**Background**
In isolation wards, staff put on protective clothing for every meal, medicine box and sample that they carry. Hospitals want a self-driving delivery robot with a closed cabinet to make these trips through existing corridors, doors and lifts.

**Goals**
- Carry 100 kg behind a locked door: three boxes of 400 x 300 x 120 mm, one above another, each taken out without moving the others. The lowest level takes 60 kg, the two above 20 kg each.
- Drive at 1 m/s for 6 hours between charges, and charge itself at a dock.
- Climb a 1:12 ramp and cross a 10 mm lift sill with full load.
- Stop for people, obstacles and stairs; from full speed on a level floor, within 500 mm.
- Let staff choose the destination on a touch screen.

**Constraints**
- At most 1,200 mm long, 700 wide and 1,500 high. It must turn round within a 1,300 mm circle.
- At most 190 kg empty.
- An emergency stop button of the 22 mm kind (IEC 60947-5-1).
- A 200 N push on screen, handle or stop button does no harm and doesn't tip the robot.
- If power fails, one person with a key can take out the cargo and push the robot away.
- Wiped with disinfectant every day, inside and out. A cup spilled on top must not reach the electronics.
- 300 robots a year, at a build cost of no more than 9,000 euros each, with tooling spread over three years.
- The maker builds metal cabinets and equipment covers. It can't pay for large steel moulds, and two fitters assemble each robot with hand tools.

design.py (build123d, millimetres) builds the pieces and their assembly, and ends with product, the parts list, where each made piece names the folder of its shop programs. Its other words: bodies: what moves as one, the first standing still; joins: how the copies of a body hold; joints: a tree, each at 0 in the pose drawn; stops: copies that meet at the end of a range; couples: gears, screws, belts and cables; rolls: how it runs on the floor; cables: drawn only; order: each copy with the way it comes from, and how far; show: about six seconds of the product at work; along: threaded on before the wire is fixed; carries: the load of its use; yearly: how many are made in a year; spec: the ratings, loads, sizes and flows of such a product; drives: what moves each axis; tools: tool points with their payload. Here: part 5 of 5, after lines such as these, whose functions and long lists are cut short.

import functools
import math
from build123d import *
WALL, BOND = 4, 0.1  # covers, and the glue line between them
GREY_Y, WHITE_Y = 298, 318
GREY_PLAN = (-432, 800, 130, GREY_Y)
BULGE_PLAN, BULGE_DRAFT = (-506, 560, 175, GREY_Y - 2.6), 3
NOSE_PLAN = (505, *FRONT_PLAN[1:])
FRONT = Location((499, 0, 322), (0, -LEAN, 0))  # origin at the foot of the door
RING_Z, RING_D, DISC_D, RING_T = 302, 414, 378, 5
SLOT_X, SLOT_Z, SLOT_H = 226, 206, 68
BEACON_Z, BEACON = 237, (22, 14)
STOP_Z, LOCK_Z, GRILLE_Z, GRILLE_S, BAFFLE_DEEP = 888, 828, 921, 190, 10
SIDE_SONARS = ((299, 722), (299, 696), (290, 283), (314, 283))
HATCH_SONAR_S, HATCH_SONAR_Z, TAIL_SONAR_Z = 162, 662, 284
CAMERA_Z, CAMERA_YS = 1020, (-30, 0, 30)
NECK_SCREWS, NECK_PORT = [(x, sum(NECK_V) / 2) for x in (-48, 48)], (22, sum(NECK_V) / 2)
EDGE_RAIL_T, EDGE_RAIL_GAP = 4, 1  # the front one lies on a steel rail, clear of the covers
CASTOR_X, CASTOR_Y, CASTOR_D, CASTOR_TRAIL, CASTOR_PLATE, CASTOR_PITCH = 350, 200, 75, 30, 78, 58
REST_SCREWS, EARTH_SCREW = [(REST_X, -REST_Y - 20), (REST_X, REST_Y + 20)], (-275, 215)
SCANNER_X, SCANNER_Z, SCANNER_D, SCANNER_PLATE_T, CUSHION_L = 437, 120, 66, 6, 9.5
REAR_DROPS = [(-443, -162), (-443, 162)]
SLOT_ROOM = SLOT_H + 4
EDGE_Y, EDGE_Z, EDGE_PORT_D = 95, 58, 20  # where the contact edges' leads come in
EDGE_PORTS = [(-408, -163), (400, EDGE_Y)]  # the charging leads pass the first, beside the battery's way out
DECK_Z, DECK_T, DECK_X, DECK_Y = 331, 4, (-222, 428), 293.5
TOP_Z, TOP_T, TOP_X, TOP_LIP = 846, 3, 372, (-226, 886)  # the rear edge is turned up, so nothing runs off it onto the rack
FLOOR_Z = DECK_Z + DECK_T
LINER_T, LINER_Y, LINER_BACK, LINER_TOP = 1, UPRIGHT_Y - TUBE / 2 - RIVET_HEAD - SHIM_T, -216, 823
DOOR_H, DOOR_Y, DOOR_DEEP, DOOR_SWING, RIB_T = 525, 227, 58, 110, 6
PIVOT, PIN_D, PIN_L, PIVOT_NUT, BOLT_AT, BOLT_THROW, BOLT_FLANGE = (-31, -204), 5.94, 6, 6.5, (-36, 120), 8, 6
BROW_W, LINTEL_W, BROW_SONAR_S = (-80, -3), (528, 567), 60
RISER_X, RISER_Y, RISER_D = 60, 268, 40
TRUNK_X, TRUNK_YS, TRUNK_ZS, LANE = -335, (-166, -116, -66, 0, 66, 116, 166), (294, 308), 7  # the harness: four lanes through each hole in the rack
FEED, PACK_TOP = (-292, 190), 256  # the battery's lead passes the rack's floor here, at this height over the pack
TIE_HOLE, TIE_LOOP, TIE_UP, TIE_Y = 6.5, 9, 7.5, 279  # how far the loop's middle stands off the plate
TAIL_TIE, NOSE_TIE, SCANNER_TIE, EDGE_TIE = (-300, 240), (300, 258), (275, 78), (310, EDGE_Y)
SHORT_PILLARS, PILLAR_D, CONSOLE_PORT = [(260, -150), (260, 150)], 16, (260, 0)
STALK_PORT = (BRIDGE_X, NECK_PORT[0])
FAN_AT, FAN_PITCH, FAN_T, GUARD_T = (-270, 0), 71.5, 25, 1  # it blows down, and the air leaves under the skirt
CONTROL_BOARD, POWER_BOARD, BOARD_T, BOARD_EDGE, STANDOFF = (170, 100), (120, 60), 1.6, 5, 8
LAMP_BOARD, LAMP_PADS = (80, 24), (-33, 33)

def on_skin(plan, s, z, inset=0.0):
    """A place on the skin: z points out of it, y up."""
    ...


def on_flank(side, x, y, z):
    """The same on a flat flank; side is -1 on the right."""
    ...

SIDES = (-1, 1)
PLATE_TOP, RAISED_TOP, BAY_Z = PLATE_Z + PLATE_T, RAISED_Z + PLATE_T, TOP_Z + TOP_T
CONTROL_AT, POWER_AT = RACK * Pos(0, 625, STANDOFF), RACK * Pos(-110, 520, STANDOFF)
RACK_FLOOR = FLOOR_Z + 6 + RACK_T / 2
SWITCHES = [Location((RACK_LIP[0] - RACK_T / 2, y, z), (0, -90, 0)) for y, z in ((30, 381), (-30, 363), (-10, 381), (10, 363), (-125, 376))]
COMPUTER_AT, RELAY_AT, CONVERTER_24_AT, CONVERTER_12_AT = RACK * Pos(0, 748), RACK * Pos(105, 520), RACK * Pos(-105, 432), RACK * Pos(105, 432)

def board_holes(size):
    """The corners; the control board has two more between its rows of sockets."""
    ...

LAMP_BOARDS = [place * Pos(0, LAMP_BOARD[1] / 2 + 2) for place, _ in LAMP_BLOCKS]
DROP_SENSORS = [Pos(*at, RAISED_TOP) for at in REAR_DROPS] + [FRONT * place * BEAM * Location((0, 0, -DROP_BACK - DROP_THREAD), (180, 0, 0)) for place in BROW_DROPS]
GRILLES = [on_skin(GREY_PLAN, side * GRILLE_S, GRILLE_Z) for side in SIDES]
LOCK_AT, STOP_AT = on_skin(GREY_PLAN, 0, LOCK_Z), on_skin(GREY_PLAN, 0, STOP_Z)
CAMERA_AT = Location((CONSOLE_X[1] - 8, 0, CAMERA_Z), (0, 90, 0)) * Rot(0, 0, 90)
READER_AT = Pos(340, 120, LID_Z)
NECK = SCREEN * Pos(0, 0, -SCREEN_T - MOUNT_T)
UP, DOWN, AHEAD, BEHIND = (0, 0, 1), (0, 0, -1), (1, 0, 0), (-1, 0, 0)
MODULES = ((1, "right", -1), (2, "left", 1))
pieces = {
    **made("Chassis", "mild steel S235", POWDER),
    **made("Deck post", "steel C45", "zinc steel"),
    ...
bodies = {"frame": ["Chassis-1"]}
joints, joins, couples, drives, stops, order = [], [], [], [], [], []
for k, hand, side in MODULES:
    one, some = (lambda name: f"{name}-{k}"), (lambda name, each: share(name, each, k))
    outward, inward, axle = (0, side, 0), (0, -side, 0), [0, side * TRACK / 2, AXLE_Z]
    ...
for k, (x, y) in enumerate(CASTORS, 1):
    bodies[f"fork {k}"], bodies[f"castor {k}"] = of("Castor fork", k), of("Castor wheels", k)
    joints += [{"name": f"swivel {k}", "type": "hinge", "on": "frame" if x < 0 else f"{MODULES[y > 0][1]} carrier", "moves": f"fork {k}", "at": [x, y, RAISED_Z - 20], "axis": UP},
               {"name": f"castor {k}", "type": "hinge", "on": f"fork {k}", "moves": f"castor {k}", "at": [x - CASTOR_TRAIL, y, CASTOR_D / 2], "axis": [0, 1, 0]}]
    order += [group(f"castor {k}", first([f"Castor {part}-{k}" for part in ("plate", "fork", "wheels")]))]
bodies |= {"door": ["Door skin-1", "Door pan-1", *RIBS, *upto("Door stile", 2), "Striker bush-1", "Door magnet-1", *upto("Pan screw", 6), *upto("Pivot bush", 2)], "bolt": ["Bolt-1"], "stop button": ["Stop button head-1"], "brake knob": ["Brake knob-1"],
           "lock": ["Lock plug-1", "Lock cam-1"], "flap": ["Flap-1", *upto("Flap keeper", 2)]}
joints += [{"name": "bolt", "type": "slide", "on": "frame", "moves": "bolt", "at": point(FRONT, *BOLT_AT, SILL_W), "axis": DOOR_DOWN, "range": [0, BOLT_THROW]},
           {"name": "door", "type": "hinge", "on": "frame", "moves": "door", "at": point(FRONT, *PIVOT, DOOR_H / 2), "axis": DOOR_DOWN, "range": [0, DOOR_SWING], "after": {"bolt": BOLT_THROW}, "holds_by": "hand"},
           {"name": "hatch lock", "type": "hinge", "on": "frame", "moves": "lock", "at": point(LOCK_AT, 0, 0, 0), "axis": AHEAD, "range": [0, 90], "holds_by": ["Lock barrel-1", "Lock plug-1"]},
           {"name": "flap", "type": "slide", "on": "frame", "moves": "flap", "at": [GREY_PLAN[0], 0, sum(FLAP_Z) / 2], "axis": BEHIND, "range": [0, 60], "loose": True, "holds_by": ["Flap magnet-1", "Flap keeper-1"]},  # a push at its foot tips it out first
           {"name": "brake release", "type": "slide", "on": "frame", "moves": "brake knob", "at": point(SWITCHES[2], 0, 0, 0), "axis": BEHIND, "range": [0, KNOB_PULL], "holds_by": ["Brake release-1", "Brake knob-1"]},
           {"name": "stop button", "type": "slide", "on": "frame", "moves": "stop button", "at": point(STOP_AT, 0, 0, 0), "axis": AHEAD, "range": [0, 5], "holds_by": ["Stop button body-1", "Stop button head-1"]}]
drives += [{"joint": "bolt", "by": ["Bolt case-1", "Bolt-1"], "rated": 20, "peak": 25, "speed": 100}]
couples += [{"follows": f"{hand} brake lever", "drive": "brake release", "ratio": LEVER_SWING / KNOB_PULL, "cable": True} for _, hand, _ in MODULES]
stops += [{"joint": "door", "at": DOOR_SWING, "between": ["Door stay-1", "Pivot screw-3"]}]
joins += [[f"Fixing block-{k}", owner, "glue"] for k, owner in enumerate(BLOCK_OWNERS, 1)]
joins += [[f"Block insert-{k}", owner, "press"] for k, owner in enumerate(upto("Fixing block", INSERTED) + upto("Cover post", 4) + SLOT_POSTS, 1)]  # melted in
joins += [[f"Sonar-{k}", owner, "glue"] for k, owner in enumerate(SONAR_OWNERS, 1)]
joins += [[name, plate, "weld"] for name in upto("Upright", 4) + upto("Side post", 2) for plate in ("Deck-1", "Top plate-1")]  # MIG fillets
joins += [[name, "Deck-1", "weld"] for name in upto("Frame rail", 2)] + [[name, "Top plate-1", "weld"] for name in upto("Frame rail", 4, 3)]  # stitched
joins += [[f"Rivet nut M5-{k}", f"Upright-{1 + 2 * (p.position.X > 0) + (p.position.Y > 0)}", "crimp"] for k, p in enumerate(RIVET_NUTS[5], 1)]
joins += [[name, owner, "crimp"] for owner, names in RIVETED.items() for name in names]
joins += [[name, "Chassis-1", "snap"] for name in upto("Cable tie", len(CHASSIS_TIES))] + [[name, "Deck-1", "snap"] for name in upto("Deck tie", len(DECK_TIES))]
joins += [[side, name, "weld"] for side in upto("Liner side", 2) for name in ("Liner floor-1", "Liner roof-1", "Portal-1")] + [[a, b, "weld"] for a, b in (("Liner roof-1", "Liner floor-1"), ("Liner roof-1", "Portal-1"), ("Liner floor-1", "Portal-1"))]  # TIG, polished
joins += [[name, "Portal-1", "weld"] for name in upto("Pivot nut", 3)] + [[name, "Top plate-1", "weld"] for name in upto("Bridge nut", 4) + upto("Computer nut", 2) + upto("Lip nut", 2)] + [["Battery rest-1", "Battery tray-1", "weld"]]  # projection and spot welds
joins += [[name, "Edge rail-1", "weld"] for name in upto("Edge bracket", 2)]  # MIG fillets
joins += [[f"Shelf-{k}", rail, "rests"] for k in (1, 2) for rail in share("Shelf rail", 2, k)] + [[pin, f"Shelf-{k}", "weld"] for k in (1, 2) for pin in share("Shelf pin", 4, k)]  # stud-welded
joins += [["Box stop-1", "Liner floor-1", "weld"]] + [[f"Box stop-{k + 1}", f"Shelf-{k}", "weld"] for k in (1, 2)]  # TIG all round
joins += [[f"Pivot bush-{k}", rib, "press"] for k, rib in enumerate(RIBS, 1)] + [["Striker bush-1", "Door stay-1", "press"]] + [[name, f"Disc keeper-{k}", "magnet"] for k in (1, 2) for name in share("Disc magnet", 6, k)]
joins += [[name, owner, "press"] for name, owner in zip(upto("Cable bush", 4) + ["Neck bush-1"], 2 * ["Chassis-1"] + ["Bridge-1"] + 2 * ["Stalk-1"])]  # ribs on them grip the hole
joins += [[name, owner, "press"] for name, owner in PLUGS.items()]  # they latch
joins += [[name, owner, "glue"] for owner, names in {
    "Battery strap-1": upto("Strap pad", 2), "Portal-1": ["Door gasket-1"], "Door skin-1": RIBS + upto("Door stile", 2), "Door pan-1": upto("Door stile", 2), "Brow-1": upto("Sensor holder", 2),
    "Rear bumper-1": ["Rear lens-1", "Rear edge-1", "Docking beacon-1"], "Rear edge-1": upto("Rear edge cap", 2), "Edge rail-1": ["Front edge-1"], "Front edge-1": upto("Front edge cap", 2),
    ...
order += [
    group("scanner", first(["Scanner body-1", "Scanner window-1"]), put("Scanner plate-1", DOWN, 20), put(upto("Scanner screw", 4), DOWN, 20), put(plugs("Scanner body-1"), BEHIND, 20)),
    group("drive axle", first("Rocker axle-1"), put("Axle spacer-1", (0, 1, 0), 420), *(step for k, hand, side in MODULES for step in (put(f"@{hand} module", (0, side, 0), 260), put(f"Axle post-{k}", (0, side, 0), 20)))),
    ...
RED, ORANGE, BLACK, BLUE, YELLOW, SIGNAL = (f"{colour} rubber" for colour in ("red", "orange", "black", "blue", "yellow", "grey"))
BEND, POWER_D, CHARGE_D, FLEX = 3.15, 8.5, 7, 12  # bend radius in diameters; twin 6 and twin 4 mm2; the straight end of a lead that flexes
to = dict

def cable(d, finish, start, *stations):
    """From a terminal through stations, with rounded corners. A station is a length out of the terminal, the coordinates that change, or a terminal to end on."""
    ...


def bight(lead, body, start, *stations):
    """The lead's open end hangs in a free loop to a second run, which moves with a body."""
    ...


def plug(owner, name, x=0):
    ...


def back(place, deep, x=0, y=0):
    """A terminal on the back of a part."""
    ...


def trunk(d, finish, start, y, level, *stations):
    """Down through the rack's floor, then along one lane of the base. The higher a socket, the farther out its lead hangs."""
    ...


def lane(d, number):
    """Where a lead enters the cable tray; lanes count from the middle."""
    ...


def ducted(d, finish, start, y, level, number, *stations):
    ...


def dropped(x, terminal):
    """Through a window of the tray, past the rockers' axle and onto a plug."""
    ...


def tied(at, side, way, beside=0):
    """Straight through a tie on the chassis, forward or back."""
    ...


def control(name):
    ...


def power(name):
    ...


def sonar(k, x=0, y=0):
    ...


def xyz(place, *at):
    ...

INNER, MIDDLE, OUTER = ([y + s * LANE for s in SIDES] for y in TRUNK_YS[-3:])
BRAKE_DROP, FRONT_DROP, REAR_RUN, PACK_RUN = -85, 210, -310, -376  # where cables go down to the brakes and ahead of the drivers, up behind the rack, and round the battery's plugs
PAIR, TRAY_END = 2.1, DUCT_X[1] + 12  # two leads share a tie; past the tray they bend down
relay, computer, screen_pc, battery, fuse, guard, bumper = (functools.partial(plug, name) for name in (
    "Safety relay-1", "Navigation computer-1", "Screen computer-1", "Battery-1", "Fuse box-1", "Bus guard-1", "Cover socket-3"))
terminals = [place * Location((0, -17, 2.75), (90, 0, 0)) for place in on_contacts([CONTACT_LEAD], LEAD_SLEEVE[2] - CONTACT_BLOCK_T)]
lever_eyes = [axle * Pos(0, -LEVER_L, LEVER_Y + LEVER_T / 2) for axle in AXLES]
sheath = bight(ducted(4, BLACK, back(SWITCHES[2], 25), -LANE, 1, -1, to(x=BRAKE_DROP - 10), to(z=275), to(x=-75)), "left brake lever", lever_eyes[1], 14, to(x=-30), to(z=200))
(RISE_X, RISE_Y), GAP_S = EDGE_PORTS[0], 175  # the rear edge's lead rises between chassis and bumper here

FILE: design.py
#   48 V, battery, 40 A fuse in the pack (twin 6 mm2): fuse box; the main switch wakes the battery's protection board
#   48 V, 30 A fuse (twin 6 mm2): contactors 1 and 2 in series, the bus guard, which limits inrush and burns braking energy, then both servo drivers (2 x 10 A, 2 x 20 A for a second)
#   48 V, 10 A fuse (twin 1.5 mm2): both converters
#   48 V from the dock, 20 A, 25 A fuse in the pack (4 mm2): strips, two-pole contactor 3, battery; the strips are dead until the beacon answers
#   48 V from a hand charger, 5 A (1.5 mm2): the socket behind the flap, straight to the battery's protection board, so a flat pack charges with all else dead
#   24 V, converter, 8 A: power board, fused 5 A to the navigation computer, 3 A each to the control board and the safety relay
#   12 V, converter, 8 A: screen computer, and from it the display; 5 V and 3.3 V, 1 A: made on the control board
#   minus: the power board's screws tie it to the rack, and a braid from one of them to the chassis
# Loads and inputs
#   each motor and encoder: its servo driver, by leads that arch over the rocker's swing; CAN and the drivers' 24 V from the control board
#   each brake: an output of the safety relay, its only supply (24 V, 0.4 A); without power, the knob behind the flap lifts both by their levers
#   the brake knob's switch: two NC channels to the safety relay, which grants no torque unless the knob is home, and then only after a reset
#   each driver's safety lead: quick stop and safe torque off from the safety relay, and the wheel's speed back to it
#   stop button, both contact edges: the safety relay at once orders a quick stop at 1.5 m/s2; at standstill, or after 0.7 s, it cuts torque, contactors 1 and 2 and the brakes' 24 V, until the reset button is pressed
#   scanner, four drop sensors: the same stop, but contactors and brakes stay as they are if it ends in time, and the robot goes on by itself when the way is clear
#   the safety relay picks the scanner's field by speed and direction, holds reversing and docking to 0.1 m/s, and tells its state to the control board
#   tilt sensor: two channels to the safety relay, which holds the robot to 0.4 m/s down a ramp and softens the quick stop there to 0.6 m/s2; the navigation computer slows it before the ramps on its map
#   stopped against a sill, the navigation computer backs the robot off 200 mm and lets it take a run
#   door bolt, lamps, fan, contactor 3: outputs of the control board; the bolt's two contacts, sonars, beacon, the brake knob's NO contact (for the screen's message): its inputs
#   the bolt is held drawn until its reed switch finds the door's magnet, and shoots when the door is pressed home on its gasket; the robot sets off only once the bolt is out and has closed its monitor contact
#   scanner data, depth camera, control board: navigation computer; speakers, card reader, display: screen computer
cables = [
    cable(POWER_D, RED, battery("out"), to(x=PACK_RUN), to(z=PACK_TOP), to(x=FEED[0], y=FEED[1] + LANE), to(z=620), fuse("in")),
    cable(POWER_D, RED, fuse("drives"), to(x=FEED[0]), to(y=FEED[1] - LANE, z=600), to(z=TRUNK_ZS[1]), lane(POWER_D, 13), *dropped(112, plug("Contactor-1", "pole a"))),
    cable(POWER_D, RED, plug("Contactor-1", "pole b"), to(z=140), plug("Contactor-2", "pole b")),
    cable(POWER_D, RED, plug("Contactor-2", "pole a"), to(z=140), guard("in")),
    cable(CHARGE_D, RED, battery("dock"), to(x=PACK_RUN), to(y=-40, z=TRUNK_ZS[0]), lane(CHARGE_D, -4), *dropped(112, plug("Contactor-3", "pole b"))),
    *(cable(5, finish, terminal, *under, to(x=RISE_X + 3 * s, y=RISE_Y + 3 * s), to(z=150), to(x=PACK_RUN - 12 + 4 * s, z=PACK_TOP), to(x=TRUNK_X - 10, y=4 * s - 140, z=TRUNK_ZS[0]),
            lane(5, number), *dropped(104 + 4 * s, plug("Contactor-3", "pole a", 5 * s)))
      for finish, terminal, under, s, number in zip((BLACK, RED), terminals, ([32], [16, to(z=75)]), SIDES, (-13, -12))),
    trunk(5, RED, back(SWITCHES[3], 22), LANE, 0, to(x=PACK_RUN, y=0), battery("hand charger")),
    cable(6, RED, fuse("branch"), to(x=REAR_RUN), plug("Converter 24 V-1", "in")),
    cable(6, RED, plug("Converter 12 V-1", "in"), 34, plug("Converter 24 V-1", "loop")),
    cable(3, "green rubber", POWER_AT * Pos(*board_holes(POWER_BOARD)[0], BOARD_T + 1.65), to(x=FEED[0] + 11), to(y=FEED[1], z=440), to(z=220), to(x=EARTH_SCREW[0], y=EARTH_SCREW[1], z=160), Pos(*EARTH_SCREW, RAISED_TOP + 2.75)),
    cable(6, ORANGE, plug("Converter 24 V-1", "out"), 22, power("supply")),
    cable(5, ORANGE, power("computer"), to(x=REAR_RUN + 5), computer("supply")),
    cable(5, ORANGE, power("control"), 45, control("supply")),
    cable(4, ORANGE, power("relay"), to(x=-292), relay("supply")),
    cable(5, ORANGE, plug("Converter 12 V-1", "out"), 20, to(y=-195, z=470), to(z=918), to(x=-200, y=-100), screen_pc("supply")),
    trunk(4, SIGNAL, back(SWITCHES[0], 28), LANE, 1, to(x=PACK_RUN, y=40), battery("switch")),
    cable(4, YELLOW, SWITCHES[2] * Location((5, 0, -25), (0, 90, 0)), to(z=440), to(x=-345, y=-110, z=RELAY_AT.position.Z + 26), relay("release")),
    cable(3, SIGNAL, SWITCHES[2] * Location((5, 0, -19), (0, 90, 0)), to(z=600), control("release")),
    cable(3, YELLOW, back(SWITCHES[1], 28), 12, to(x=-355, y=-90, z=430), relay("reset")),
    cable(4, YELLOW, back(STOP_AT, 47), to(x=-350), to(x=REAR_RUN, y=-150, z=800), relay("stop")),
    cable(3, YELLOW, relay("status"), 15, control("safety")),
    cable(3, YELLOW, relay("tilt"), 15, to(z=575), plug("Tilt sensor-1", "out")),
    ducted(4, YELLOW, relay("contactor 1"), INNER[0], 1, 6, *dropped(205, plug("Contactor-1", "coil"))),
    ducted(4, YELLOW, relay("contactor 2"), -INNER[0], 1, -5, *dropped(205, plug("Contactor-2", "coil"))),
    ducted(4, SIGNAL, control("charge"), -INNER[0], 0, -6, *dropped(205, plug("Contactor-3", "coil"))),
    *(ducted(6, finish, start, side * MIDDLE[0], 1, 8 * side, to(x=FRONT_DROP), to(y=side * SCANNER_TIE[1], z=150), *tied(SCANNER_TIE, side, 1), to(x=335, y=side * 14, z=SCANNER_Z + 22), plug("Scanner body-1", name))
      for finish, start, side, name in ((BLUE, computer("scanner"), -1, "data"), (YELLOW, relay("scanner"), 1, "safety"))),
    ducted(4, YELLOW, relay("front edge"), MIDDLE[0], 0, 9, to(x=FRONT_DROP), to(y=EDGE_Y, z=140), *tied(EDGE_TIE, 1, 1), to(x=EDGE_PORTS[1][0], z=130), to(z=EDGE_Z), to(x=450),
           back(on_skin(NOSE_PLAN, EDGE_Y, EDGE_Z), -EDGE_RAIL_GAP - EDGE_RAIL_T)),

    # The rear bumper's edge and beacon end in one plug, with slack to draw the bumper off
    trunk(4, YELLOW, relay("rear edge"), OUTER[1], 0, to(x=-CASTOR_X, y=CASTOR_Y, z=220), bumper("branch")),
    trunk(3, SIGNAL, control("beacon"), OUTER[1], 1, to(y=CASTOR_Y, z=220), bumper("feed")),
    cable(3, YELLOW, back(on_skin(BULGE_PLAN, EDGE_Y + 0.5, EDGE_Z), 0), 16, xyz(on_skin(BULGE_PLAN, GAP_S, EDGE_Z, 14), 0, 0, 0), to(z=150), to(x=-400, y=CASTOR_Y + 10, z=190), bumper("cover", 3)),
    cable(3, SIGNAL, back(on_skin(GREY_PLAN, 0, BEACON_Z, -1), 22), 18, to(y=80, z=185), to(x=-385, y=150, z=215), bumper("cover", -3)),
    cable(6, BLUE, computer("screen"), to(x=REAR_RUN), to(z=935), to(x=-150), screen_pc("network")),
    cable(4, BLUE, computer("control"), 14, control("computer")),
    cable(4, BLUE, computer("camera"), to(x=REAR_RUN), to(z=910), to(x=180), to(x=CONSOLE_PORT[0], y=4), to(z=CAMERA_Z), to(x=330), back(CAMERA_AT, 25)),
    cable(3, BLUE, screen_pc("reader"), to(z=925), to(x=CONSOLE_PORT[0], y=-4), to(z=1000), back(READER_AT, 12)),
    cable(5, BLACK, screen_pc("display"), to(z=945), to(x=STALK_PORT[0], y=STALK_PORT[1]), to(z=1150), xyz(NECK, *NECK_PORT, -30), plug("Display-1", "in")),
    ducted(5, BLUE, control("can"), -OUTER[1], 1, -14, *dropped(120, plug("Servo driver-1", "bus in"))),
    cable(5, BLUE, plug("Servo driver-1", "bus out"), to(z=150), plug("Servo driver-2", "bus out")),
    cable(4, BLUE, battery("data"), to(x=PACK_RUN), to(y=-24, z=TRUNK_ZS[0]), lane(4, -2), *dropped(200, plug("Servo driver-2", "bus in"))),
    ducted(4, SIGNAL, control("bolt"), INNER[0], 0, 5, to(x=TRAY_END), to(x=420, y=BOLT_AT[1], z=284), FRONT * Location((BOLT_AT[0] - 14, BOLT_AT[1], -32), (0, -90, 0))),
    ducted(3, BLACK, back(SWITCHES[4], 28), -MIDDLE[0], 0, -9, to(x=235), to(x=TRAY_END, y=20), to(x=420, y=BOLT_AT[1] - 8, z=270), FRONT * Location((BOLT_AT[0] - 14, BOLT_AT[1] - 8, -45), (0, -90, 0))),  # the release cord in its sheath
    # The brake knob's cable: its sheath pushes the left lever, and its wire runs on to pull the right one
    sheath,
    {"d": 1.5, "finish": "steel", "through": [["brake knob", *sheath["through"][0][1:]], *sheath["through"][1:], ["right brake lever", list(lever_eyes[0].position), [0, -1, 0]]]},
    cable(3, BLACK, control("fan"), to(x=FAN_AT[0] - 18), to(y=60, z=RACK_FLOOR + 50), to(z=RACK_FLOOR + 12), Location((FAN_AT[0] - 18, FAN_AT[1] + 40, RACK_FLOOR + 12), (-90, 0, 0))),
    cable(3, SIGNAL, control("sonars rear"), to(x=-385), to(z=500), to(x=-375, y=-140), to(z=640), sonar(9, 3)),  # it hangs in a loop, and is unplugged to take the hatch away
    cable(3, SIGNAL, sonar(9, -3), 14, to(x=-400, y=0, z=700), to(x=-385, y=120, z=HATCH_SONAR_Z), sonar(10)),
    trunk(3, SIGNAL, control("sonars sill"), INNER[1], 0, to(x=-395, y=50, z=TAIL_SONAR_Z), sonar(11)),
]
for k, hand, side in MODULES:
    driver, carrier, junction = functools.partial(plug, f"Servo driver-{k}"), f"{hand} carrier", functools.partial(plug, f"Cover socket-{k}")
    cables += [cable(POWER_D, RED, guard(hand), to(z=135), driver("supply")),
               bight(cable(7, ORANGE, driver("motor"), to(z=150)), carrier, plug(f"Motor stator-{k}", "stator"), FLEX),
               bight(cable(5, SIGNAL, driver("encoder"), to(z=120)), carrier, plug(f"Motor encoder-{k}", "encoder"), FLEX),
               bight(ducted(4, YELLOW, relay(f"{hand} brake"), side * INNER[1], 1, 7 * side, to(x=BRAKE_DROP), to(z=275), to(x=-55)), carrier, plug(f"Motor brake-{k}", "brake"), FLEX),
               ducted(4, YELLOW, relay(f"{hand} drive"), side * MIDDLE[1], 1, 11 * side, *dropped(123, driver("safety"))),
               ducted(4, YELLOW, relay(f"{hand} drop"), side * MIDDLE[1], 0, 10 * side, to(x=TRAY_END), to(x=360, y=side * 185, z=270), xyz(DROP_SENSORS[k + 1], 0, 0, 38), DROP_SENSORS[k + 1] * Pos(0, 0, 22)),
               trunk(4, YELLOW, relay(f"{hand} rear drop"), side * OUTER[0], 0, to(x=PACK_RUN, y=side * 185), to(x=-410, z=210), to(x=REAR_DROPS[0][0], y=REAR_DROPS[k - 1][1], z=160), DROP_SENSORS[k - 1] * Pos(0, 0, 22)),
               cable(3, BLACK, back(GRILLES[k - 1], BAFFLE_DEEP + 28), 25, to(x=-220, y=side * 90, z=950), screen_pc(f"{hand} speaker"))]
    # Lamps: rear corner, front corner and ring in a chain; the ring's lead hangs in a loop, and is unplugged to take the side frame away
    front, rear = ([back(LAMP_BOARDS[n], 0, side * x * flip) for x in LAMP_PADS] for n, flip in ((k - 1, 1), (k + 1, -1)))
    cables += [trunk(4, BLACK, control(f"lamps {hand}"), side * OUTER[0], 1, to(z=150), to(x=-385, y=side * 172, z=135), rear[0]),
               cable(4, BLACK, rear[1], 25, *tied(TAIL_TIE, side, 1), to(x=-225, y=side * (TIE_Y + PAIR), z=200), to(z=DECK_Z - TIE_UP), to(x=205), to(z=150), *tied(NOSE_TIE, side, 1, -PAIR), to(x=400, z=145), front[0]),
               cable(4, BLACK, front[1], 20, *tied(NOSE_TIE, side, -1, PAIR), to(x=230, y=side * 292, z=125), to(x=165), to(x=150, z=180), back(on_flank(side, 182, WHITE_Y - RING_T - WALL - BOND, RING_Z - 60), 2))]
    # Sonars: over the top plate and down the riser to the cover's socket; from there to the brow, and by a loop to the side frame's four
    first_sonar, beside = 4 * k - 3, side * (DECK_Y + 10)
    cables += [cable(3, SIGNAL, control(f"sonars {hand}"), to(x=-300), to(y=side * 150, z=TOP_LIP[1] + 6), to(x=-215, y=side * 240), to(x=0, z=865), to(x=RISER_X, y=side * RISER_Y), to(z=440), junction("feed")),
               cable(3, SIGNAL, junction("branch"), 25, to(x=RISER_X, y=side * (RISER_Y - 8)), to(z=DECK_Z - TIE_UP), to(x=105, y=side * (TIE_Y - PAIR)), to(x=225),
                     to(x=300, y=side * 200, z=SLOT_Z + SLOT_ROOM / 2 + WALL + 2), to(x=400, y=side * 90), to(x=450, y=side * BROW_SONAR_S, z=275), sonar(11 + k)),
               cable(3, SIGNAL, junction("cover"), 200, to(x=245, y=beside), to(z=310), to(y=side * 285, z=SIDE_SONARS[2][1]), sonar(first_sonar + 2, 4 * side)),
               cable(3, SIGNAL, sonar(first_sonar + 2), 14, sonar(first_sonar + 3)),
               cable(3, SIGNAL, sonar(first_sonar + 3, -4 * side), 10, to(z=300), to(y=beside, z=325), to(z=640), to(x=SIDE_SONARS[1][0], y=side * 290, z=670), sonar(first_sonar + 1, 0, -3)),
               cable(3, SIGNAL, sonar(first_sonar + 1, 0, 3), 14, sonar(first_sonar))]

product = {
    "name": "Hospital delivery robot",
    "yearly": 300,
    "pieces": pieces, "bodies": bodies, "joins": joins, "joints": joints, "couples": couples, "drives": drives, "stops": stops, "cables": cables, "order": order,
    "rolls": {"along": AHEAD, "wheels": [["right wheel", "Tread-1"], ["left wheel", "Tread-2"], *([f"castor {k}", f"Castor wheels-{k}"] for k in range(1, 5))]},
    "tools": [{"on": "Liner floor-1", "at": [-10, 0, FLOOR_Z + LINER_T], "payload_kg": 100}],
    "carries": [{"on": ["Liner floor-1"], "newtons": 600}, {"on": ["Shelf-1"], "newtons": 200}, {"on": ["Shelf-2"], "newtons": 200}],
    "show": [{"light": True, "seconds": 0.3}, {"move": {"roll": 600}, "seconds": 1.8}, {"move": {"bolt": BOLT_THROW}, "seconds": 0.3}, {"move": {"door": DOOR_SWING}, "seconds": 1.3},
             {"move": {"door": 0}, "seconds": 1.2}, {"move": {"bolt": 0}, "seconds": 0.3}, {"move": {"roll": 1100}, "seconds": 1.5}],
    "spec": {"grams": 179000,
             "size": [1040, 2 * WHITE_Y, 1325], "volts": 48, "watts": 220, "run_hours": 6},
}
